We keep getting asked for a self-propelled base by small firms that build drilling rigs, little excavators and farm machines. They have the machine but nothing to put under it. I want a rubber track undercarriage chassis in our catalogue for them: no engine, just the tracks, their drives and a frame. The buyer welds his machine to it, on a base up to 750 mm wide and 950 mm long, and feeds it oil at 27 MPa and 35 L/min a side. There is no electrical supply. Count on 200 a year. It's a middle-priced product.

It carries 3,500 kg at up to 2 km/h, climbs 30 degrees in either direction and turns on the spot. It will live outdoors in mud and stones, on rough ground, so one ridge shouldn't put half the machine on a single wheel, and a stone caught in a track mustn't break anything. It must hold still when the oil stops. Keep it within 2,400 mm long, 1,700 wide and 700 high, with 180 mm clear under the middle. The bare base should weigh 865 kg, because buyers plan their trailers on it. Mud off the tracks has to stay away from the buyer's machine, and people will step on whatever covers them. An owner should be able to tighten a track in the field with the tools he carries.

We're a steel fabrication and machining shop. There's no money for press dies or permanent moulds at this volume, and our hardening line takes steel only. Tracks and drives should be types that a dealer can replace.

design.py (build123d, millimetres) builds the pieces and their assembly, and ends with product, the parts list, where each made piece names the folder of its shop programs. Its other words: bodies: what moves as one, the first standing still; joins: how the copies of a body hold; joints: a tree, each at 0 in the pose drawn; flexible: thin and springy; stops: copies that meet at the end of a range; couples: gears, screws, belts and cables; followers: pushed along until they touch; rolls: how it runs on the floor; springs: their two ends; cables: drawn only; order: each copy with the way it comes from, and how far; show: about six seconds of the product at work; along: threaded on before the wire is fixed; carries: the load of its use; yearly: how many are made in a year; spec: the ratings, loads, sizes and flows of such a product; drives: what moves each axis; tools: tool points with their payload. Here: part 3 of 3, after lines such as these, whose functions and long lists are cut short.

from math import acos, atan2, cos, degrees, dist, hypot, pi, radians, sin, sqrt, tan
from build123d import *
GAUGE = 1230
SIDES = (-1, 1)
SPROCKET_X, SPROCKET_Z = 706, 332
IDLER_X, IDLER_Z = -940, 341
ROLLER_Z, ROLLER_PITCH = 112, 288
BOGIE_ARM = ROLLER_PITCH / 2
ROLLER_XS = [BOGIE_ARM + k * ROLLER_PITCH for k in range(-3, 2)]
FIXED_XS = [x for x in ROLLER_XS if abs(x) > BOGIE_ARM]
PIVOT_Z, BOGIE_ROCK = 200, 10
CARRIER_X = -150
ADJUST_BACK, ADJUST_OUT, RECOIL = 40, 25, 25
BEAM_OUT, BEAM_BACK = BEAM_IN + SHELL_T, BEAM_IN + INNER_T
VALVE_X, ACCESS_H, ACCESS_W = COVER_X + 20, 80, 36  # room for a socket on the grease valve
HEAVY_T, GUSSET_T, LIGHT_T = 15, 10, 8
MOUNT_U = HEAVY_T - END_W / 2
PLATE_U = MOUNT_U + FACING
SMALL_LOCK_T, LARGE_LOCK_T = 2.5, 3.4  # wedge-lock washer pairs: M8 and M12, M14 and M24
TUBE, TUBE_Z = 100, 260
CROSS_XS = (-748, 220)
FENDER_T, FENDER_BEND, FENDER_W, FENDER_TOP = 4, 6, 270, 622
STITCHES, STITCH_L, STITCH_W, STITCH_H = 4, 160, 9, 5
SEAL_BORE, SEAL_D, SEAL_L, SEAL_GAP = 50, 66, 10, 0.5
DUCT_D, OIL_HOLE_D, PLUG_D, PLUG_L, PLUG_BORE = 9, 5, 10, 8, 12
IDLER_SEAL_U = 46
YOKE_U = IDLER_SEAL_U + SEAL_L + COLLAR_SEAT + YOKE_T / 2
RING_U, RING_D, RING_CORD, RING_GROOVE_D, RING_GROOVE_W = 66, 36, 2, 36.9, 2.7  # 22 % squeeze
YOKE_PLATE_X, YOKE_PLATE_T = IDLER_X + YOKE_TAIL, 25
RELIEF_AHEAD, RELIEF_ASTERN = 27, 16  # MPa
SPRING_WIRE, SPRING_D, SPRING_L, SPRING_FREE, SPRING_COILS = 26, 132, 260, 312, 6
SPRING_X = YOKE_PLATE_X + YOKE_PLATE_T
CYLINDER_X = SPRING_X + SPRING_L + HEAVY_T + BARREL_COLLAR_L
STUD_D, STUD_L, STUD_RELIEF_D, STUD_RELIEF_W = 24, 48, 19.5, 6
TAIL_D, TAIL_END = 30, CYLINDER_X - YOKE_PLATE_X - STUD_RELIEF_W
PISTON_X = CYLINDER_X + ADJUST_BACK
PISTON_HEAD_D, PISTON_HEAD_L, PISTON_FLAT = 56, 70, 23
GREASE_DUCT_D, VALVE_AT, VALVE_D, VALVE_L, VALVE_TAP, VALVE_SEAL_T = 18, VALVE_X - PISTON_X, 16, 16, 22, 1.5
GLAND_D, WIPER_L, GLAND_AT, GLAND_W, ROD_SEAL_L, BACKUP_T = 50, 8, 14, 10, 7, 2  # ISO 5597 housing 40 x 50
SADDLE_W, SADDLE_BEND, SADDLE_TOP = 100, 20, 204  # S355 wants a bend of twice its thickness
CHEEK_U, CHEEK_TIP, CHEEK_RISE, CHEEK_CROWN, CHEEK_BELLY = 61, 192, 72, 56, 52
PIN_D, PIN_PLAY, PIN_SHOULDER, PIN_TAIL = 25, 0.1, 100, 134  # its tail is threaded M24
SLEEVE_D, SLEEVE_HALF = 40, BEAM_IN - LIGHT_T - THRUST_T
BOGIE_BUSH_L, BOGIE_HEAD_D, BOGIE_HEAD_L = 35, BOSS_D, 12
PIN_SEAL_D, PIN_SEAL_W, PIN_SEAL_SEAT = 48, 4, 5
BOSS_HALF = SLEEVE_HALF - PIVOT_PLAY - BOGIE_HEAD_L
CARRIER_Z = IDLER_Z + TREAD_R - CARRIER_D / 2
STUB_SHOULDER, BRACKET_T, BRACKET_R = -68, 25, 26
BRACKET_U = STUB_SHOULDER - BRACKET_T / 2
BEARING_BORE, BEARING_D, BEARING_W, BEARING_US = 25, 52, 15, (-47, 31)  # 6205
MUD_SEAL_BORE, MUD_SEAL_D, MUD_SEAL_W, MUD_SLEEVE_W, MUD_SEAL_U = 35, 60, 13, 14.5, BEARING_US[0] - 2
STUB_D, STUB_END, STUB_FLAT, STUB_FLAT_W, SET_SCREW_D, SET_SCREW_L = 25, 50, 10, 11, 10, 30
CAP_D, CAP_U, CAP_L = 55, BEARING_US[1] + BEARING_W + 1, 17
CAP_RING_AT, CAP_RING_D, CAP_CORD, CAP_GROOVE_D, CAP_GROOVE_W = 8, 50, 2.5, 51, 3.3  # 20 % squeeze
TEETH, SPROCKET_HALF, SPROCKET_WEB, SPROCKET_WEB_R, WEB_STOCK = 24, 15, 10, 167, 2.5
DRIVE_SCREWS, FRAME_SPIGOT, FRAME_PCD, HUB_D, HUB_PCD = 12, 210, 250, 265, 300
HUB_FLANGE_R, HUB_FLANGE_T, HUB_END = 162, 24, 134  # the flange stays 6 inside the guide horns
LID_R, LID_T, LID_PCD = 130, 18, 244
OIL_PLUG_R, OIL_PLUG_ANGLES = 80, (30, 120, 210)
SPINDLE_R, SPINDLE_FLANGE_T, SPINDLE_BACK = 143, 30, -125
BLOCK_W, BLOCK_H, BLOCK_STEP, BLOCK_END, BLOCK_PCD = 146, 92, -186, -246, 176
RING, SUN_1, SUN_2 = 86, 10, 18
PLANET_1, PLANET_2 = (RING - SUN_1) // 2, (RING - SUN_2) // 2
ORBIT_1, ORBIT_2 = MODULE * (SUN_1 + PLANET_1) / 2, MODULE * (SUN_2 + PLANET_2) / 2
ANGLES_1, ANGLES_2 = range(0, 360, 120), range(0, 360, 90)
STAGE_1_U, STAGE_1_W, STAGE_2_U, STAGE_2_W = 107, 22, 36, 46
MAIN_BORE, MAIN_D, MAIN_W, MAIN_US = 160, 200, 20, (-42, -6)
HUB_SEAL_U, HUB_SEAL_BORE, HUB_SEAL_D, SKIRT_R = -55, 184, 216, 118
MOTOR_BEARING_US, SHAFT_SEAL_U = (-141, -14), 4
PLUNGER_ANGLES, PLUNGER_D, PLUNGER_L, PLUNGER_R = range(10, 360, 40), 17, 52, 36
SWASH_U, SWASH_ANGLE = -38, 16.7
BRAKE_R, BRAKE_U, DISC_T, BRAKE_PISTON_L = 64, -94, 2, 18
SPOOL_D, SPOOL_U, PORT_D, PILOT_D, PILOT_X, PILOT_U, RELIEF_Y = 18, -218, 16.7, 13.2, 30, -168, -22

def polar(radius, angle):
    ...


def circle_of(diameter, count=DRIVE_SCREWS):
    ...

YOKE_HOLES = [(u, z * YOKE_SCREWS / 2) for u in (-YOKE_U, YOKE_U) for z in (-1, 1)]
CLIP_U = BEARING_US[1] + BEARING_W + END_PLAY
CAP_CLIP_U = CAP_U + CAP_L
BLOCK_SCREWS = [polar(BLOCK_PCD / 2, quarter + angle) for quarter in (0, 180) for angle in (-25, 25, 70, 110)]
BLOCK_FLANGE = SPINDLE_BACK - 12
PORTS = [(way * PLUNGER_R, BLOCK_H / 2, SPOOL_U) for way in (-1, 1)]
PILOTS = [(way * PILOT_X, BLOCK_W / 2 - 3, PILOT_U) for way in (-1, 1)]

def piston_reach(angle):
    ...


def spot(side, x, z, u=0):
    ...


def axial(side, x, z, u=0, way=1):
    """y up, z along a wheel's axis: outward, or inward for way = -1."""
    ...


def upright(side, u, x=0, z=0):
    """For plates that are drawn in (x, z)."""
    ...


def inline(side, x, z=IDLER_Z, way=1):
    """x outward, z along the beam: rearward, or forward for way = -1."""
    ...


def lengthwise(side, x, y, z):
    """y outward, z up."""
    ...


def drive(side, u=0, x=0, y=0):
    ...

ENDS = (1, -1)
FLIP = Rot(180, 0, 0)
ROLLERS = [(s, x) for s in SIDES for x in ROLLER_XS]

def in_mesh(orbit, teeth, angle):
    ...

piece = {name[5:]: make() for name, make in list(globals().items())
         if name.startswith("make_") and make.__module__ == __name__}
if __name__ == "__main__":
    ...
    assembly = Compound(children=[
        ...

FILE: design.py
        *[axial(s, IDLER_X, IDLER_Z, IDLER_SEAL_U - SEAL_L, way) * piece["idler_bush"] for s in SIDES for way in ENDS],  # Idler bush
        *[axial(s, IDLER_X, IDLER_Z, IDLER_SEAL_U, way) * FLIP * piece["idler_seal"] for s in SIDES for way in ENDS],  # Idler turning seal ring
        *[axial(s, IDLER_X, IDLER_Z, IDLER_SEAL_U, way) * piece["idler_seal"] for s in SIDES for way in ENDS],  # Idler standing seal ring
        *[axial(s, IDLER_X, IDLER_Z, IDLER_SEAL_U, way) * piece["idler_collar"] for s in SIDES for way in ENDS],  # Idler collar
        *[axial(s, IDLER_X, IDLER_Z, RING_U, way) * piece["o_ring"] for s in SIDES for way in ENDS],  # O-ring
        *[upright(s, way * YOKE_U, IDLER_X, IDLER_Z) * piece["yoke_block"] for s in SIDES for way in ENDS],  # Yoke block
        *[Pos(spot(s, IDLER_X, IDLER_Z, way * YOKE_U)) * piece["spring_pin"] for s in SIDES for way in ENDS],  # Spring pin
        *[inline(s, YOKE_PLATE_X) * piece["yoke_plate"] for s in SIDES],  # Yoke plate
        *[inline(s, SPRING_X) * Pos(hole) * piece["yoke_washer"] for s in SIDES for hole in YOKE_HOLES],  # Yoke washer
        *[inline(s, SPRING_X + SMALL_LOCK_T) * Pos(hole) * piece["yoke_screw"] for s in SIDES for hole in YOKE_HOLES],  # Yoke screw
        *[inline(s, SPRING_X) * piece["recoil_spring"] for s in SIDES],  # Recoil spring
        *[inline(s, SPRING_X + SPRING_L) * piece["spring_plate"] for s in SIDES],  # Spring plate
        *[inline(s, CYLINDER_X) * piece["grease_cylinder"] for s in SIDES],  # Grease cylinder
        *[inline(s, YOKE_PLATE_X, way=-1) * piece["spring_washer"] for s in SIDES],  # Spring washer
        *[inline(s, YOKE_PLATE_X - 4, way=-1) * piece["spring_nut"] for s in SIDES],  # Spring nut
        *[inline(s, YOKE_PLATE_X - 4 - 21.5, way=-1) * piece["lock_nut"] for s in SIDES],  # Lock nut
        *[inline(s, PISTON_X) * piece["grease_piston"] for s in SIDES],  # Grease piston
        *[inline(s, CYLINDER_X - GLAND_AT - BACKUP_T) * piece["piston_seal"] for s in SIDES],  # Piston seal
        *[inline(s, CYLINDER_X - GLAND_AT) * piece["backup_ring"] for s in SIDES],  # Back-up ring
        *[inline(s, CYLINDER_X) * piece["wiper"] for s in SIDES],  # Wiper
        *[axial(s, VALVE_X, IDLER_Z, PISTON_FLAT) * piece["valve_seal"] for s in SIDES],  # Valve seal
        *[axial(s, VALVE_X, IDLER_Z, PISTON_FLAT + VALVE_SEAL_T) * piece["grease_valve"] for s in SIDES],  # Grease valve

        *[Pos(spot(s, way * BOGIE_ARM, ROLLER_Z)) * piece["saddle"] for s in SIDES for way in ENDS],  # Saddle
        *[upright(s, way * CHEEK_U, 0, PIVOT_Z) * piece["bogie_cheek"] for s in SIDES for way in ENDS],  # Bogie cheek
        *[lengthwise(s, way * BOGIE_ARM, GAUGE / 2 + CHEEK_U + GUSSET_T / 2, SADDLE_TOP) * piece["saddle_weld"] for s in SIDES for way in ENDS],  # Saddle weld
        *[axial(s, 0, PIVOT_Z) * piece["bogie_boss"] for s in SIDES],  # Bogie boss
        *[axial(s, 0, PIVOT_Z, BOSS_HALF, way) * piece["bogie_bush"] for s in SIDES for way in ENDS],  # Bogie bush
        *[axial(s, 0, PIVOT_Z, BOSS_HALF + BOGIE_HEAD_L - PIN_SEAL_SEAT, way) * piece["pin_seal"] for s in SIDES for way in ENDS],  # Pin seal

        *[axial(s, 0, PIVOT_Z) * Rot(0, 0, 90) * piece["bogie_sleeve"] for s in SIDES],  # Bogie sleeve
        *[axial(s, 0, PIVOT_Z, SLEEVE_HALF, way) * piece["thrust_washer"] for s in SIDES for way in ENDS],  # Thrust washer
        *[axial(s, 0, PIVOT_Z) * piece["bogie_pin"] for s in SIDES],  # Bogie pin
        *[axial(s, 0, PIVOT_Z, BEAM_BACK, -1) * piece["pin_washer"] for s in SIDES],  # Pin washer
        *[axial(s, 0, PIVOT_Z, BEAM_BACK + LARGE_LOCK_T, -1) * piece["spring_nut"] for s in SIDES],  # Pin nut
        *[axial(s, 0, PIVOT_Z, PIN_TAIL, -1) * piece["grease_nipple"] for s in SIDES],  # Grease nipple

        *[axial(s, CARRIER_X, CARRIER_Z) * piece["carrier_shell"] for s in SIDES],  # Carrier shell
        *[axial(s, CARRIER_X, CARRIER_Z) * Rot(0, 0, 90 - 90 * s) * piece["carrier_shaft"] for s in SIDES],  # Carrier shaft
        *[axial(s, CARRIER_X, CARRIER_Z, CAP_U) * piece["carrier_cap"] for s in SIDES],  # Carrier cap
        *[axial(s, CARRIER_X, CARRIER_Z, CAP_U + CAP_RING_AT) * piece["cap_o_ring"] for s in SIDES],  # Cap O-ring
        *[axial(s, CARRIER_X, CARRIER_Z, CAP_CLIP_U) * piece["cap_circlip"] for s in SIDES],  # Cap circlip
        *[axial(s, CARRIER_X, CARRIER_Z, u) * piece["bearing_inner"] for s in SIDES for u in BEARING_US],  # Bearing inner ring
        *[axial(s, CARRIER_X, CARRIER_Z, u) * piece["bearing_outer"] for s in SIDES for u in BEARING_US],  # Bearing outer ring
        *[axial(s, CARRIER_X, CARRIER_Z, MUD_SEAL_U) * FLIP * piece["mud_seal_case"] for s in SIDES],  # Mud seal case
        *[axial(s, CARRIER_X, CARRIER_Z, MUD_SEAL_U) * FLIP * piece["mud_seal_sleeve"] for s in SIDES],  # Mud seal sleeve
        *[axial(s, CARRIER_X, CARRIER_Z, CLIP_U) * piece["circlip"] for s in SIDES],  # Circlip
        *[Pos(spot(s, CARRIER_X - STUB_FLAT - SET_SCREW_L, CARRIER_Z, BRACKET_U)) * Rot(0, -90, 0) * piece["carrier_screw"] for s in SIDES],  # Carrier screw
        *[Pos(spot(s, CARRIER_X - BRACKET_R, CARRIER_Z, BRACKET_U)) * Rot(0, -90, 0) * piece["carrier_nut"] for s in SIDES],  # Carrier nut

        *[drive(s) * piece["sprocket"] for s in SIDES],  # Sprocket
        *[drive(s, SPROCKET_WEB, *hole) * piece["drive_washer"] for s in SIDES for hole in circle_of(HUB_PCD)],  # Sprocket washer
        *[drive(s, SPROCKET_WEB + LARGE_LOCK_T, *hole) * piece["sprocket_screw"] for s in SIDES for hole in circle_of(HUB_PCD)],  # Sprocket screw
        *[drive(s, PLATE_U - HEAVY_T, *hole) * FLIP * piece["drive_washer"] for s in SIDES for hole in circle_of(FRAME_PCD)],  # Motor washer
        *[drive(s, PLATE_U - HEAVY_T - LARGE_LOCK_T, *hole) * FLIP * piece["motor_screw"] for s in SIDES for hole in circle_of(FRAME_PCD)],  # Motor screw
        *[Pos(spot(s, 0, 0)) * piece["track"] for s in SIDES],  # Track

        *[drive(s) * piece["drive_spindle"] for s in SIDES],  # Drive spindle
        *[drive(s) * piece["valve_block"] for s in SIDES],  # Valve block
        *[drive(s, BLOCK_FLANGE, *hole) * FLIP * piece["block_screw"] for s in SIDES for hole in BLOCK_SCREWS],  # Block screw
        *[drive(s) * Pos(port) * Rot(-90, 0, 0) * piece["port_plug"] for s in SIDES for port in PORTS],  # Port plug
        *[drive(s) * Pos(port) * Rot(-90, 0, 0) * piece["pilot_plug"] for s in SIDES for port in PILOTS],  # Pilot plug
        *[drive(s, SPOOL_U) * Rot(0, 90, 0) * piece["counterbalance_spool"] for s in SIDES],  # Counterbalance spool
        *[drive(s, SPOOL_U, way * BLOCK_W / 2) * Rot(0, 90 * way, 0) * piece["spool_cap"] for s in SIDES for way in ENDS],  # Spool cap
        *[drive(s, PILOT_U, -s * (BLOCK_W / 2 - 5), RELIEF_Y) * Rot(0, -90 * s, 0) * piece["relief_valve"] for s in SIDES],  # Relief valve
        *[drive(s, PILOT_U, s * (BLOCK_W / 2 - 5), RELIEF_Y) * Rot(0, 90 * s, 0) * piece["relief_valve"] for s in SIDES],  # Astern relief valve
        *[drive(s, BLOCK_END, 46) * FLIP * piece["rating_plate"] for s in SIDES],  # Rating plate
        *[drive(s, BLOCK_END, 0, 8) * FLIP * piece["block_cap"] for s in SIDES],  # Block cap
        *[drive(s) * piece["valve_plate"] for s in SIDES],  # Valve plate
        *[drive(s) * piece["cylinder_block"] for s in SIDES],  # Cylinder block
        *[drive(s, piston_reach(a), *polar(PLUNGER_R, a)) * piece["motor_piston"] for s in SIDES for a in PLUNGER_ANGLES],  # Motor piston
        *[drive(s) * piece["swash_plate"] for s in SIDES],  # Swash plate
        *[drive(s, MOTOR_BEARING_US[1], 0, -PLUNGER_R - 4) * piece["speed_piston"] for s in SIDES],  # Speed piston
        *[drive(s) * piece["motor_shaft"] for s in SIDES],  # Motor shaft
        *[drive(s, u) * piece["motor_bearing_inner"] for s in SIDES for u in MOTOR_BEARING_US],  # Motor bearing inner
        *[drive(s, u) * piece["motor_bearing_outer"] for s in SIDES for u in MOTOR_BEARING_US],  # Motor bearing outer
        *[drive(s, SHAFT_SEAL_U) * piece["shaft_seal"] for s in SIDES],  # Shaft seal
        *[drive(s, BRAKE_U + k * DISC_T) * piece["brake_disc"] for s in SIDES for k in (1, 3)],  # Brake disc
        *[drive(s, BRAKE_U + k * DISC_T) * piece["brake_plate"] for s in SIDES for k in (0, 2, 4)],  # Brake plate
        *[drive(s, BRAKE_U - BRAKE_PISTON_L) * piece["brake_piston"] for s in SIDES],  # Brake piston
        *[drive(s, SPINDLE_BACK) * piece["brake_spring"] for s in SIDES],  # Brake spring
        *[drive(s, u) * piece["hub_bearing_inner"] for s in SIDES for u in MAIN_US],  # Hub bearing inner
        *[drive(s, u) * piece["hub_bearing_outer"] for s in SIDES for u in MAIN_US],  # Hub bearing outer
        *[drive(s, MAIN_US[1] + MAIN_W) * piece["ring_nut"] for s in SIDES],  # Ring nut
        *[drive(s, HUB_SEAL_U) * FLIP * piece["hub_seal"] for s in SIDES],  # Spindle seal ring
        *[drive(s, HUB_SEAL_U) * piece["hub_seal"] for s in SIDES],  # Hub seal ring
        *[drive(s) * piece["drive_hub"] for s in SIDES],  # Drive hub
        *[drive(s) * piece["drive_lid"] for s in SIDES],  # Drive lid
        *[drive(s, HUB_END + LID_T - 10, *hole) * piece["lid_screw"] for s in SIDES for hole in circle_of(LID_PCD)],  # Lid screw
        *[drive(s, HUB_END + LID_T - 4, *polar(OIL_PLUG_R, a)) * piece["oil_plug"] for s in SIDES for a in OIL_PLUG_ANGLES],  # Oil plug
        *[drive(s) * piece["planet_carrier"] for s in SIDES],  # Planet carrier
        *[drive(s, STAGE_2_U + STAGE_2_W + 2) * piece["post_plate"] for s in SIDES],  # Post plate
        *[drive(s, STAGE_1_U) * in_mesh(ORBIT_1, PLANET_1, a) * piece["first_planet"] for s in SIDES for a in ANGLES_1],  # First planet
        *[drive(s, STAGE_2_U) * in_mesh(ORBIT_2, PLANET_2, a) * piece["second_planet"] for s in SIDES for a in ANGLES_2],  # Second planet
        *[drive(s, STAGE_1_U, *polar(ORBIT_1, a)) * piece["needle_cage"] for s in SIDES for a in ANGLES_1],  # First needle cage
        *[drive(s, STAGE_2_U + u, *polar(ORBIT_2, a)) * piece["needle_cage"]
          for s in SIDES for a in ANGLES_2 for u in (0, STAGE_2_W - STAGE_1_W)],  # Second needle cage
    ])

# ---------------------------------------------------------------- product

NAMES = ("left", "right")
AXLE = [0, -1, 0]  # a positive turn drives forward
GREY, BLACK = "#78848f paint", "#232326 paint"
S355, S235, C45, CRMO = "structural steel S355", "mild steel S235", "steel C45", "alloy steel 42CrMo4"
IRON, BRONZE = "ductile iron", "phosphor bronze"
DRIVE_UNIT = (f"hydraulic travel motor 44/22 ml with planetary reducer 54.5:1, brake, and crossover reliefs set to {RELIEF_AHEAD} MPa ahead "
              f"and {RELIEF_ASTERN} MPa astern")
CARRIER_BEARING, MUD_SEAL = "ball bearing 6205-2RS C3, sealed and greased for life", "cassette seal 35x60x13/14.5 for mud, packed with grease"
FACE_SEAL, IDLER_SEAL = "metal face seal 50x66x20 for square bores", "metal face seal 60x76x20 for square bores"
WELD_METAL = "weld metal, laid from MAG wire ISO 14341-A G 42 4 M21 3Si1"
SECOND_RATIO = RING / PLANET_2
CARRIER_RATIO = -RING / SUN_2
FIRST_RATIO = (1 - CARRIER_RATIO) * RING / PLANET_1
MOTOR_RATIO = CARRIER_RATIO - (1 - CARRIER_RATIO) * RING / SUN_1


def some(name, k, count=1):
    """The copies of a piece in set k, at so many to a set."""
    return [f"{name}-{k * count + n + 1}" for n in range(count)]


def one(name, k):
    return f"{name}-{k + 1}"


def listed(k, counts):
    return [copy for name, count in counts.items() for copy in some(name, k, count)]


def made(name, material, finish, **more):
    return {name: {"folder": name.lower().replace(" ", "_"), "material": material, "finish": finish, **more}}


def thread(diameter, pitch, start, end, male=False):
    return {"male": male, "d": diameter, "pitch": pitch, "from": list(start), "to": list(end)}


def in_drive(name, grams, finish="steel", material="steel", **more):
    return {name: {"bought": DRIVE_UNIT, "finish": finish, "material": material, "grams": grams, **more}}


def out_of(k, way=1):
    return [0, SIDES[k] * way, 0]


def put(copies, way, travel):
    return {"put": [copies] if isinstance(copies, str) else copies, "from": way, "travel": travel}


def screwed(name, k, count, way, travel):
    """Each screw goes in over its lock washer."""
    return [put(some(f"{name} {kind}", k, count), way, travel) for kind in ("washer", "screw")]


def lock_washer(size, grams, finish="zinc steel"):
    return {"bought": f"wedge-lock washer pair DIN 25201-4 {size}", "material": "steel", "finish": finish, "grams": grams}


UP, DOWN, AHEAD, ASTERN = [0, 0, 1], [0, 0, -1], [-1, 0, 0], [1, 0, 0]
DRIVE_FIXED = {"Drive spindle": 1, "Valve block": 1, "Block screw": 8, "Port plug": 2, "Pilot plug": 2, "Counterbalance spool": 1,
               "Spool cap": 2, "Relief valve": 1, "Astern relief valve": 1, "Rating plate": 1, "Block cap": 1, "Valve plate": 1, "Swash plate": 1,
               "Speed piston": 1, "Motor bearing outer": 2, "Shaft seal": 1, "Brake plate": 3, "Brake piston": 1, "Brake spring": 1,
               "Hub bearing inner": 2, "Ring nut": 1, "Spindle seal ring": 1, "Post plate": 1}
DRIVE_HUB = {"Drive hub": 1, "Drive lid": 1, "Lid screw": 12, "Oil plug": 3, "Hub bearing outer": 2, "Hub seal ring": 1}
DRIVE_ROTOR = {"Motor shaft": 1, "Cylinder block": 1, "Motor bearing inner": 2, "Brake disc": 2}
DRIVE_GEARS = {"Planet carrier": 1, "First planet": 3, "First needle cage": 3, "Second planet": 4, "Second needle cage": 8, "Motor piston": 9}
ROLLER_ENDS = ("Wheel bush", "Turning seal ring", "Standing seal ring", "Seal collar")
IDLER_ENDS = ("Idler bush", "Idler turning seal ring", "Idler standing seal ring", "Idler collar")

bodies, joints, joins, couples, followers, stops, springs, drives, order = {"frame": []}, [], [], [], [], [], [], [], []


def hinge(name, on, at, **more):
    joints.append({"name": name, "type": "hinge", "on": on, "moves": name, "at": at, "axis": AXLE, **more})


def wheel_steps(k, shell, shaft, ends, plug, o_rings=()):
    """Bushes, shaft, face seals and collars go in from each end; ends: these copies, in pairs.
    The closed wheel is air-tested at 110 kPa, and takes a metered charge of SAE 30 oil through its duct: 28 ml of a roller's 41, 52 ml of an
    idler's 78. It is vented before it is plugged, so that a third of its room is an air cushion."""
    steps = [{"put": [shell]}, *[put(bush, out_of(k, way), 80) for bush, way in zip(ends[0], ENDS)], put(shaft, out_of(k), 220)]
    for n, (way, bush, turning, standing, collar) in enumerate(zip(ENDS, *ends)):
        steps += [put([turning, standing], out_of(k, way), 70), *[put(ring, out_of(k, way), 50) for ring in o_rings[n:n + 1]],
                  put(collar, out_of(k, way), 70)]
        joins.extend([[bush, shell, "press"], [collar, shaft, "press"]])
        joins.extend([[turning, shell, "press"], [standing, collar, "press"]])  # each ring is gripped by its squeezed rubber
    return [*steps, put(plug, out_of(k), 60)]


def roller_steps(w, k):
    """Roller w goes up into its seats, is shimmed, and is screwed fast at both ends."""
    ends = [some(name, w, 2) for name in ROLLER_ENDS]
    steps = [{"group": f"roller {w + 1}", "steps": wheel_steps(k, one("Roller shell", w), one("Roller shaft", w), ends, one("Duct plug", w))},
             put(f"@roller {w + 1}", DOWN, 120), put(some("Roller shim", w, 2), DOWN, 80)]
    for washer_copy, screw, way in zip(some("Roller washer", w, 2), some("Roller screw", w, 2), ENDS):
        steps += [put(washer_copy, out_of(k, way), 20), put(screw, out_of(k, way), 40)]
    return steps


def seats_of(k, fixed):
    """The outer and the inner seats of one side's fixed rollers, or of its bogie's."""
    pairs = [some("Roller seat", k * len(ROLLER_XS) + n, 2) for n, x in enumerate(ROLLER_XS) if (x in FIXED_XS) == fixed]
    return [list(copies) for copies in zip(*pairs)]


# The welded frame
for k, side in enumerate(NAMES):
    shell, inner, end, plate = f"{side.title()} beam shell-1", one("Inner plate", k), one("End plate", k), one("Motor plate", k)
    guides, doublers, nuts, ribs = some("Guide bar", k, 4), some("Pivot doubler", k, 2), some("Weld nut", k, 2), some("Motor rib", k, 2)
    seat, backs, pads = one("Piston seat", k), some("Seat rib", k, 2), [one("Front pad", k), one("Rear pad", k)]
    fork, boxes, front, end_weld = one("Fork plate", k), some("Guide web", k, 4), one("Front bulkhead", k), f"{side.title()} end weld-1"
    webs = [*some("Bogie stop", k, 2), one("Bulkhead", k), front, one("Wall tie", k)]
    outer_seats, inner_seats = seats_of(k, True)
    welds = {shell: [*guides[:2], doublers[0], *outer_seats, *nuts, *webs, seat, *backs, fork, *boxes[::2], inner, end, end_weld,
                     one("Nose plate", k), one("Nose weld", k), one("Carrier bracket", k)],
             inner: [*guides[2:], doublers[1], *inner_seats, *webs, seat, *backs, fork, end, *pads], seat: backs, fork: [front, *boxes[1::2]],
             end: [plate, *ribs], plate: [*ribs, one("Motor guard", k)], **{guide: [box] for guide, box in zip(guides, boxes)}}
    # MAG fillets, laid while the beam is open, and then through its underside, its mud holes and the idler's slot; the seat ribs' tabs from outside
    joins += [[other, base, "weld"] for base, others in welds.items() for other in others]
    # The finished beam goes to the boring mill for its pivot bores and the drive's seat.
    order += [{"group": f"{side} inner wall", "steps": [{"put": [inner]}, put([*guides[2:], doublers[1], *inner_seats], out_of(k), 40),
                                                        put(boxes[2:], out_of(k), 40), put(pads, out_of(k, -1), 30)]},
              {"group": f"{side} seat", "steps": [{"put": [seat]}, put(backs, ASTERN, 70)]},
              {"group": f"{side} beam", "steps": [
                  {"put": [shell]}, put([*guides[:2], doublers[0], *outer_seats, *nuts], out_of(k, -1), 220), put(fork, out_of(k, -1), 220),
                  put(boxes[:2], out_of(k, -1), 220), put(f"@{side} seat", out_of(k, -1), 220), put(webs, out_of(k, -1), 220),
                  put(f"@{side} inner wall", out_of(k, -1), 60), put([one("Nose plate", k), one("Carrier bracket", k)], UP, 40),
                  put(one("Nose weld", k), out_of(k), 30), put(end, ASTERN, 80), put(end_weld, [0, SIDES[k], 1], 30),
                  put(plate, ASTERN, 60), put(ribs, out_of(k), 160), put(one("Motor guard", k), ASTERN, 200)]}]
CROSSBEAMS = ["Front crossbeam-1", "Crossbeam-1"]
order += [{"group": "rear crossbeam", "steps": [{"put": CROSSBEAMS[1:]}, *[put(one("Crossbeam web", k), out_of(k), 70) for k in (0, 1)]]},
          {"put": CROSSBEAMS[:1]}, put(some("Rail", 0, 2), ASTERN, 60), put("@rear crossbeam", ASTERN, 60)]
for k, side in enumerate(NAMES):
    flange, seams = one("Crossbeam flange", k), some("Rail weld", k, 2)
    joins += [[one("Crossbeam web", k), CROSSBEAMS[1], "weld"], *[[one("Rail", k), other, "weld"] for other in (*CROSSBEAMS, *seams)]]
    joins += [[CROSSBEAMS[0], one("Front pad", k), "weld"], *[[flange, other, "weld"] for other in (CROSSBEAMS[1], one("Rear pad", k))]]
    order += [{"put": [seam], "path": [[0, -SIDES[k] * TUBE, 0], [way * TUBE / 4, 0, 0], [0, 0, 2 * TUBE]]} for seam, way in zip(seams, ENDS)]
    order += [put(flange, out_of(k), 30), put(f"@{side} beam", out_of(k), 60)]
for k, side in enumerate(NAMES):
    fender, brace, stitches, corners = f"{side.title()} fender-1", one("Fender brace", k), some("Stitch weld", k, STITCHES), some("Wall weld", k, 2)
    joins += [[fender, other, "weld"] for other in (brace, one("Rail", k), *CROSSBEAMS, *stitches)]
    joins += [[seam, beam, "weld"] for seam, beam in zip(corners, CROSSBEAMS)]
    order += [{"group": f"{side} fender", "steps": [{"put": [fender]}, put(brace, DOWN, 400)]}, put(f"@{side} fender", UP, 350),
              put(stitches, out_of(k, -1), 30), put(corners, out_of(k, -1), 30)]

# Running gear
for k, side in enumerate(NAMES):
    s, track = SIDES[k], one("Track", k)
    motor, bogie, adjuster, yoke = f"{side} drive", f"{side} bogie", f"{side} adjuster", f"{side} recoil"
    hub, boss, barrel, yoke_plate = one("Drive hub", k), one("Bogie boss", k), one("Grease cylinder", k), one("Yoke plate", k)
    rollers = {k * len(ROLLER_XS) + n: x for n, x in enumerate(ROLLER_XS)}
    centre = spot(s, SPROCKET_X, SPROCKET_Z)

    # Travel drive: 44 ml at 27 MPa gives 189 N m, which is 8,000 N m at the hub after losses; 35 L/min on 22 ml gives 2 km/h.
    # Astern, and in braking from ahead, the track pulls round the idler: there the relief valve holds it to 16 MPa, the rated torque.
    bodies[motor] = listed(k, DRIVE_HUB | {"Sprocket": 1, "Sprocket washer": DRIVE_SCREWS, "Sprocket screw": DRIVE_SCREWS})
    bodies[f"{side} rotor"] = listed(k, DRIVE_ROTOR)
    bodies[f"{side} planet carrier"] = [one("Planet carrier", k)]
    for name in (motor, f"{side} rotor", f"{side} planet carrier"):
        hinge(name, "frame", centre)
    drives.append({"joint": motor, "by": [one("Drive spindle", k), hub], "rated": 4720, "peak": 8000, "speed": 152, "brake": True})
    for stage, angles, orbit, on, ratio, cages in (("second", ANGLES_2, ORBIT_2, "frame", SECOND_RATIO, 2),
                                                   ("first", ANGLES_1, ORBIT_1, f"{side} planet carrier", FIRST_RATIO, 1)):
        for n, angle in enumerate(angles):
            name, number = f"{side} {stage} planet {n + 1}", k * len(angles) + n
            bodies[name] = [one(f"{stage.title()} planet", number), *some(f"{stage.title()} needle cage", number, cages)]
            hinge(name, on, list(drive(s, STAGE_2_U, *polar(orbit, angle)).position))
            couples.append({"follows": name, "drive": motor, "ratio": ratio, "between": [bodies[name][0], hub], "unit": True})
    couples += [{"follows": f"{side} planet carrier", "drive": f"{side} second planet 1", "ratio": CARRIER_RATIO / SECOND_RATIO,
                 "between": [one("Planet carrier", k), some("Second planet", k, 4)[0]], "unit": True},
                {"follows": f"{side} rotor", "drive": f"{side} first planet 1", "ratio": MOTOR_RATIO / FIRST_RATIO,
                 "between": [one("Motor shaft", k), some("First planet", k, 3)[0]], "unit": True}]
    for n, (plunger, angle) in enumerate(zip(some("Motor piston", k, 9), PLUNGER_ANGLES)):
        name, lift = f"{side} piston {n + 1}", polar(PLUNGER_R * tan(radians(SWASH_ANGLE)), angle)[1]
        bodies[name] = [plunger]
        joints.append({"name": name, "type": "slide", "on": f"{side} rotor", "moves": name, "axis": out_of(k), "range": [-12 - lift, 12 - lift],
                       "at": list(drive(s, piston_reach(angle), *polar(PLUNGER_R, angle)).position)})
        followers.append({"joint": name, "between": [plunger, one("Swash plate", k)], "toward": 1})

    # Bogie and bottom rollers
    seats = seats_of(k, False)
    bodies[bogie] = listed(k, {"Saddle": 2, "Bogie cheek": 2, "Bogie boss": 1, "Bogie bush": 2, "Pin seal": 2, "Saddle weld": 2}) + seats[0] + seats[1]
    hinge(bogie, "frame", spot(s, 0, PIVOT_Z), range=[-BOGIE_ROCK, BOGIE_ROCK], holds_by="load")
    stops += [{"joint": bogie, "at": way * BOGIE_ROCK, "between": [some("Bogie cheek", k, 2)[0], bar]} for way, bar in zip(ENDS, some("Bogie stop", k, 2))]
    joins += [[cheek, other, "weld"] for cheek in some("Bogie cheek", k, 2) for other in (boss, *some("Saddle", k, 2))]
    joins += [[seat, saddle, "weld"] for row in seats for seat, saddle in zip(reversed(row), some("Saddle", k, 2))]
    joins += [[seam, saddle, "weld"] for seam, saddle in zip(some("Saddle weld", k, 2), some("Saddle", k, 2))]
    joins += [[bush, other, "press"] for bush, seal in zip(some("Bogie bush", k, 2), some("Pin seal", k, 2)) for other in (boss, seal)]
    rocker = [{"put": [boss]}, *[put(cheek, out_of(k, way), 60) for cheek, way in zip(some("Bogie cheek", k, 2), ENDS)],
              *[put(saddle, way, 120) for saddle, way in zip(some("Saddle", k, 2), (ASTERN, AHEAD))],
              put(some("Saddle weld", k, 2), out_of(k), 60), put(seats[0] + seats[1], DOWN, 100),
              *[put(bush, out_of(k, way), 60) for bush, way in zip(some("Bogie bush", k, 2), ENDS)], put(one("Bogie sleeve", k), out_of(k), 200),
              *[put(seal, out_of(k, way), 60) for seal, way in zip(some("Pin seal", k, 2), ENDS)]]
    for w, x in rollers.items():
        name = f"{side} roller {w % len(ROLLER_XS) + 1}"
        bodies[name] = [one("Roller shell", w), *listed(w, dict.fromkeys(ROLLER_ENDS[:2], 2))]
        hinge(name, "frame" if x in FIXED_XS else bogie, spot(s, x, ROLLER_Z))
        couples.append({"follows": name, "drive": motor, "between": [one("Roller shell", w), one("Sprocket", k)], "belt": track})
        if x in FIXED_XS:
            order += roller_steps(w, k)
        else:
            bodies[bogie] += listed(w, dict.fromkeys([*ROLLER_ENDS[2:], "Roller shim", "Roller washer", "Roller screw"], 2) | {"Roller shaft": 1, "Duct plug": 1})
            rocker += roller_steps(w, k)
    order += [{"group": bogie, "steps": rocker}, put(f"@{bogie}", DOWN, 220), put(some("Thrust washer", k, 2), DOWN, 150),
              put(one("Bogie pin", k), out_of(k), 250), *[put(one(name, k), out_of(k, -1), 40) for name in ("Pin washer", "Pin nut", "Grease nipple")]]

    # Carrier roller
    name, tube, stub = f"{side} carrier roller", one("Carrier shell", k), one("Carrier shaft", k)
    bearings = list(zip(some("Bearing inner ring", k, 2), some("Bearing outer ring", k, 2)))
    mud_seal, cap, cap_clip = [one("Mud seal case", k), one("Mud seal sleeve", k)], one("Carrier cap", k), one("Cap circlip", k)
    bodies[name] = [tube, cap, cap_clip, mud_seal[0], one("Cap O-ring", k), *some("Bearing outer ring", k, 2)]
    hinge(name, "frame", spot(s, CARRIER_X, CARRIER_Z))
    couples.append({"follows": name, "drive": motor, "between": [tube, one("Sprocket", k)], "belt": track})  # the horns' tips turn it
    joins += [[one("Circlip", k), stub, "snap"], [cap_clip, tube, "snap"], *[[outer, tube, "press"] for _, outer in bearings]]
    joins += [[half, seat, "press"] for half, seat in zip(mud_seal, (tube, stub))]
    order += [{"group": f"{side} carrier cap", "steps": [{"put": [cap]}, put(one("Cap O-ring", k), out_of(k), 20)]},
              {"group": name, "steps": [
        {"put": [tube]}, *[put(list(pair), out_of(k, way), 60) for pair, way in zip(bearings, (-1, 1))], put(mud_seal, out_of(k, -1), 30),
        put(stub, out_of(k, -1), 130), put(one("Circlip", k), out_of(k), 40), put(f"@{side} carrier cap", out_of(k), 40), put(cap_clip, out_of(k), 20)]},
        put(f"@{name}", out_of(k), 240), put(one("Carrier screw", k), AHEAD, 30), put(one("Carrier nut", k), AHEAD, 30)]

    order += [put(listed(k, DRIVE_FIXED | DRIVE_HUB | DRIVE_ROTOR | DRIVE_GEARS), out_of(k), 430),
              *screwed("Motor", k, DRIVE_SCREWS, out_of(k, -1), 200), put(one("Sprocket", k), out_of(k), 200),
              *screwed("Sprocket", k, DRIVE_SCREWS, out_of(k), 60)]

    # Idler and tensioner: grease holds the adjuster, the spring holds the yoke against the nut.
    blocks, piston = some("Yoke block", k, 2), one("Grease piston", k)
    bodies[adjuster] = listed(k, {"Grease cylinder": 1, "Spring plate": 1, "Recoil spring": 1, "Spring washer": 1, "Spring nut": 1, "Lock nut": 1,
                                  "Piston seal": 1, "Back-up ring": 1, "Wiper": 1})
    bodies[yoke] = listed(k, {"Yoke plate": 1, "Yoke block": 2, "Yoke washer": 4, "Yoke screw": 4, "Idler axle": 1, "O-ring": 2, "Spring pin": 2})
    ends, plug = [some(name, k, 2) for name in IDLER_ENDS], one("Duct plug", len(ROLLERS) + k)
    bodies[yoke] += [*ends[2], *ends[3], plug]
    bodies[f"{side} idler"] = [one("Idler wheel", k), *ends[0], *ends[1]]
    # The adjuster is set with a grease gun and held by the valve's ball; outward it ends where the track is taut
    joints += [{"name": adjuster, "type": "slide", "on": "frame", "moves": adjuster, "at": spot(s, CYLINDER_X, IDLER_Z), "axis": AHEAD,
                "range": [-ADJUST_BACK, ADJUST_OUT], "holds_by": "load"},
               {"name": yoke, "type": "slide", "on": adjuster, "moves": yoke, "at": spot(s, YOKE_PLATE_X, IDLER_Z), "axis": ASTERN, "range": [0, RECOIL]}]
    hinge(f"{side} idler", yoke, spot(s, IDLER_X, IDLER_Z))
    couples.append({"follows": f"{side} idler", "drive": motor, "between": [one("Idler wheel", k), one("Sprocket", k)], "belt": track})
    stops += [{"joint": adjuster, "at": -ADJUST_BACK, "between": [barrel, piston]}, {"joint": yoke, "at": RECOIL, "between": [yoke_plate, barrel]},
              {"joint": yoke, "at": 0, "between": [yoke_plate, one("Spring washer", k)]}]
    springs.append({"copy": one("Recoil spring", k), "from": [yoke, spot(s, SPRING_X, IDLER_Z)], "to": [adjuster, spot(s, SPRING_X + SPRING_L, IDLER_Z)]})
    # A slotted pin is 8.5 free, and springs against both block and axle; it is drawn as driven in
    joins += [[pin, block, "press"] for pin, block in zip(some("Spring pin", k, 2), blocks)]
    joins.append([one("Wiper", k), barrel, "press"])
    order += [{"group": f"{side} idler", "steps": [*wheel_steps(k, one("Idler wheel", k), one("Idler axle", k), ends, plug, some("O-ring", k, 2)),
                                                   *[put(block, out_of(k, way), 40) for block, way in zip(blocks, ENDS)],
                                                   put(some("Spring pin", k, 2), UP, 60)]},
              {"group": f"{side} piston", "steps": [{"put": [piston]}, put(one("Valve seal", k), out_of(k), 30), put(one("Grease valve", k), out_of(k), 30)]},
              {"group": f"{side} tensioner", "steps": [
                  {"put": [barrel]}, *[put(one(name, k), ASTERN, 30) for name in ("Piston seal", "Back-up ring", "Wiper")],
                  put(one("Spring plate", k), AHEAD, 350), put(one("Recoil spring", k), AHEAD, 350),
                  put(yoke_plate, AHEAD, 80),  # a press closes the spring to its fitted length while the nuts go on
                  *[put(one(name, k), AHEAD, 60) for name in ("Spring washer", "Spring nut", "Lock nut")],
                  put(f"@{side} piston", ASTERN, 120), put(f"@{side} idler", AHEAD, 80), *screwed("Yoke", k, 4, ASTERN, 50)]},
              put(f"@{side} tensioner", AHEAD, 820),
              {"put": [track], "in_place": "threaded"},  # it is levered on from the side, with the idler run back
              put(one("Access cover", k), out_of(k), 20), *screwed("Cover", k, 2, out_of(k), 25)]

product = {
    "name": "Rubber track undercarriage, 3.5 t",
    "yearly": 200,
    "pieces": {
        **{key: value for name in ("Left beam shell", "Right beam shell", "Inner plate", "Nose plate", "End plate", "Motor plate", "Motor rib",
                                   "Pivot doubler", "Piston seat", "Seat rib", "Bogie stop", "Bulkhead", "Front pad", "Rear pad", "Fork plate",
                                   "Guide bar", "Guide web", "Front bulkhead", "Wall tie", "Roller seat", "Carrier bracket", "Front crossbeam",
                                   "Crossbeam", "Crossbeam flange", "Crossbeam web", "Rail", "Left fender", "Right fender", "Bogie cheek",
                                   "Bogie boss", "Saddle")
           for key, value in made(name, S355, GREY).items()},
        **{key: value for name in ("Fender brace", "Motor guard", "Access cover")
           for key, value in made(name, S235, GREY).items()},
        **made("Roller shell", CRMO, BLACK), **made("Idler wheel", CRMO, BLACK), **made("Sprocket", CRMO, BLACK),
        **made("Roller shaft", C45, "steel"), **made("Idler axle", CRMO, "steel"), **made("Bogie sleeve", C45, "steel"),
        **made("Bogie pin", CRMO, "zinc steel", threads=[thread(STUD_D, 3, (0, 0, -PIN_TAIL), (0, 0, -PIN_SHOULDER), True)]),
        **made("Wheel bush", BRONZE, "bronze"), **made("Bogie bush", BRONZE, "bronze"), **made("Idler bush", BRONZE, "bronze"),
        **made("Thrust washer", S355, "zinc steel"), **made("Roller shim", S235, "zinc steel"), **made("Idler collar", S355, BLACK),
        **made("Seal collar", S355, BLACK), **made("Yoke block", S355, BLACK), **made("Yoke plate", S355, BLACK),
        **made("Spring plate", S355, BLACK), **made("Recoil spring", "spring steel", BLACK),
        **made("Grease cylinder", C45, BLACK, threads=[thread(STUD_D, 3, (0, 0, -TAIL_END - STUD_L), (0, 0, -TAIL_END), True)]),
        **made("Grease piston", C45, "chrome"), **made("Carrier shell", C45, "#55585f paint"),
        **made("Carrier shaft", C45, "steel"), **made("Carrier cap", S355, "#6a6d75 paint"),

        "Track": {"bought": "rubber track 300x55x84, an endless belt with steel cords and forged cores", "material": "rubber NR",
                  "finish": "#3a3a3a rubber", "grams": 135000, "flexible": True},
        "Turning seal ring": {"bought": FACE_SEAL, "material": "steel", "finish": "blackened steel", "grams": 60},
        "Standing seal ring": {"bought": FACE_SEAL, "material": "steel", "finish": "blackened steel", "grams": 60},
        "Idler turning seal ring": {"bought": IDLER_SEAL, "material": "steel", "finish": "blackened steel", "grams": 70},
        "Idler standing seal ring": {"bought": IDLER_SEAL, "material": "steel", "finish": "blackened steel", "grams": 70},
        "Piston seal": {"bought": "polyurethane U-cup rod seal 40x50x7, 70 MPa with a back-up ring", "material": "TPU", "finish": "blue plastic", "grams": 5},
        "Back-up ring": {"bought": "PTFE back-up ring 40x50x2, scarf cut", "material": "PTFE", "finish": "white plastic", "grams": 3, "flexible": True},
        "Wiper": {"bought": "steel-cased rod wiper 40x50x5/8", "material": "rubber NBR", "finish": "black rubber", "grams": 10},
        "Pin seal": {"bought": "steel-cased pin dust seal 40x48x4", "material": "rubber NBR", "finish": "black rubber", "grams": 6},
        # Only the welds that stand out on the finished frame are drawn
        "Stitch weld": {"bought": WELD_METAL, "material": S355, "finish": GREY, "grams": 35},
        "Nose weld": {"bought": WELD_METAL, "material": S355, "finish": GREY, "grams": 150},
        **{name: {"bought": WELD_METAL, "material": S355, "finish": GREY, "grams": grams}
           for name, grams in (("Left end weld", 60), ("Right end weld", 60), ("Rail weld", 40), ("Wall weld", 3), ("Saddle weld", 17))},
        "Valve seal": {"bought": "bonded seal 16.7x24x1.5, steel with an NBR lip", "material": "steel", "finish": "zinc steel", "grams": 2},
        "Mud seal case": {"bought": MUD_SEAL, "material": "rubber NBR", "finish": "black rubber", "grams": 50},
        "Mud seal sleeve": {"bought": MUD_SEAL, "material": "rubber NBR", "finish": "black rubber", "grams": 25},
        "Grease valve": {"bought": "track adjuster grease valve M16x1.5 with nipple", "material": "steel", "finish": "zinc steel", "grams": 90,
                         "threads": [thread(VALVE_D, 1.5, (0, 0, 0), (0, 0, -VALVE_L), True)]},
        "Grease nipple": {"bought": "grease nipple DIN 71412 A M10x1", "material": "steel", "finish": "zinc steel", "grams": 9,
                          "threads": [thread(10, 1, (0, 0, 0), (0, 0, -6), True)]},
        "Circlip": {"bought": "circlip DIN 471 25x1.2", "material": "spring steel", "finish": "blackened steel", "grams": 2, "flexible": True},
        "Cap circlip": {"bought": "circlip DIN 472 55x2", "material": "spring steel", "finish": "zinc steel", "grams": 9, "flexible": True},
        "Spring pin": {"bought": "spring pin ISO 8752 8x55", "material": "spring steel", "finish": "blackened steel", "grams": 13},
        "Bearing inner ring": {"bought": CARRIER_BEARING, "material": "steel", "finish": "steel", "grams": 40},
        "Bearing outer ring": {"bought": CARRIER_BEARING, "material": "steel", "finish": "steel", "grams": 90},
        "O-ring": {"bought": "ORING 36x2", "material": "rubber NBR"}, "Cap O-ring": {"bought": "ORING 50x2.5", "material": "rubber NBR"},
        "Duct plug": {"bought": "taper plug DIN 906 M10x1", "material": "steel", "finish": "zinc steel", "grams": 4,
                      "threads": [thread(PLUG_D, 1, (0, 0, 0), (0, 0, -PLUG_L), True)]},
        "Weld nut": {"bought": "weld nut DIN 929 M8", "material": "steel", "finish": GREY, "grams": 6, "threads": [thread(8, 1.25, (0, 0, -0.9), (0, 0, 6.5))]},
        # Screws are class 10.9; each engages 1 to 1.6 diameters, or a whole nut.
        "Roller screw": {"bought": "ISO4762 M14x30", "finish": GREY}, "Roller washer": lock_washer("15.2x30.7x3.4", 14, GREY),
        "Sprocket screw": {"bought": "ISO4762 M14x45", "finish": "blackened steel"}, "Sprocket washer": lock_washer("15.2x23x3.4", 6, BLACK),
        "Motor screw": {"bought": "ISO4762 M14x40", "finish": "blackened steel"}, "Motor washer": lock_washer("15.2x23x3.4", 6, BLACK),
        "Yoke screw": {"bought": "ISO4762 M12x45"}, "Yoke washer": lock_washer("13x19.5x2.5", 3),
        "Pin nut": {"bought": "ISO4032 M24"}, "Pin washer": lock_washer("25.3x48.5x3.4", 35),
        "Cover screw": {"bought": "ISO4762 M8x20", "finish": "blackened steel"}, "Cover washer": lock_washer("8.7x13.5x2.5", 1.5, BLACK),
        "Spring washer": {"bought": "ISO7089 M24"}, "Spring nut": {"bought": "ISO4032 M24"}, "Lock nut": {"bought": "ISO4035 M24"},
        "Carrier screw": {"bought": "ISO4026 M10x30"}, "Carrier nut": {"bought": "ISO4032 M10"},

        **in_drive("Drive spindle", 19500, BLACK, IRON,
                   threads=[thread(14, 2, (*hole, MOUNT_U), (*hole, MOUNT_U + SPINDLE_FLANGE_T - 2)) for hole in circle_of(FRAME_PCD)]),
        **in_drive("Drive hub", 24000, BLACK, IRON,
                   threads=[thread(14, 2, (*hole, -SPROCKET_WEB), (*hole, -SPROCKET_WEB - HUB_FLANGE_T)) for hole in circle_of(HUB_PCD)]),
        **in_drive("Valve block", 9000, BLACK, IRON), **in_drive("Drive lid", 4800, "#3c3b3a paint", IRON),
        **in_drive("Block screw", 45, BLACK), **in_drive("Lid screw", 28, "blackened steel"), **in_drive("Oil plug", 24, "blackened steel"),
        **in_drive("Port plug", 45, BLACK), **in_drive("Pilot plug", 25, BLACK), **in_drive("Spool cap", 100, BLACK),
        **in_drive("Relief valve", 80, BLACK), **in_drive("Counterbalance spool", 180), **in_drive("Rating plate", 10, "aluminium", "aluminium"),
        **in_drive("Astern relief valve", 80, BLACK), **in_drive("Block cap", 45, "zinc steel"),
        **in_drive("Valve plate", 170, "bronze", BRONZE), **in_drive("Cylinder block", 1900), **in_drive("Motor piston", 75),
        **in_drive("Swash plate", 1300), **in_drive("Speed piston", 40), **in_drive("Motor shaft", 870),
        **in_drive("Motor bearing inner", 40), **in_drive("Motor bearing outer", 90), **in_drive("Shaft seal", 10, "black rubber", "rubber NBR"),
        **in_drive("Brake disc", 70, "bronze"), **in_drive("Brake plate", 80), **in_drive("Brake piston", 700), **in_drive("Brake spring", 250),
        **in_drive("Hub bearing inner", 470), **in_drive("Hub bearing outer", 760), **in_drive("Ring nut", 600),
        **in_drive("Spindle seal ring", 400, "blackened steel"), **in_drive("Hub seal ring", 400, "blackened steel"),
        **in_drive("Planet carrier", 2500), **in_drive("Post plate", 1300), **in_drive("First planet", 930), **in_drive("Second planet", 1450),
        **in_drive("First needle cage", 50), **in_drive("Second needle cage", 50),
    },
    "bodies": bodies, "joints": joints, "joins": joins, "couples": couples, "followers": followers, "stops": stops,
    "springs": springs, "drives": drives, "order": order,
    # Supply: the host's pump, 27 MPa and 35 L/min a side. Its lines end at each valve block, whose ports are shipped plugged:
    # two working ports G3/8 (pressure on either lifts the brake), case drain G1/4, speed pilot G1/4.
    # Each block's astern relief cartridge is set to 16 MPa, and sits at its front; a left and a right drive differ in nothing else.
    # The host's stop unloads the pump; the counterbalance spools then shut and the springs close the brakes. There are no electrics.
    "cables": [],
    "tools": [{"on": CROSSBEAMS[0], "at": [sum(CROSS_XS) / 2, 0, TUBE_Z + TUBE / 2], "payload_kg": 3500}],
    "carries": [{"on": [*CROSSBEAMS, "Rail-1", "Rail-2"], "newtons": 39240}],
    "rolls": {"along": AHEAD, "wheels": [["left drive", "Sprocket-1"], ["right drive", "Sprocket-2"]]},
    "show": [{"move": {"roll": 1000}, "seconds": 2.5},
             {"move": {"left bogie": 8, "right bogie": -8, "left recoil": 20, "right adjuster": -35}, "seconds": 0.7},
             {"move": {"left bogie": -8, "right bogie": 8, "left recoil": 0, "right recoil": 20, "right adjuster": 0, "left adjuster": -35}, "seconds": 0.8},
             {"move": {"roll": 0, "left bogie": 0, "right bogie": 0, "right recoil": 0, "left adjuster": 0}, "seconds": 2.5}],
    "spec": {"grams": 865000, "size": [None, GAUGE + 2 * (HUB_END + LID_T), FENDER_TOP],
             "flows": [{"of": "hydraulic oil", "bar": 270, "bore": 8, "in": list(drive(s, u, x, y - 18).position),
                        "out": list(drive(s, SPINDLE_BACK - 8, x).position)} for s in SIDES for x, y, u in PORTS]},
}
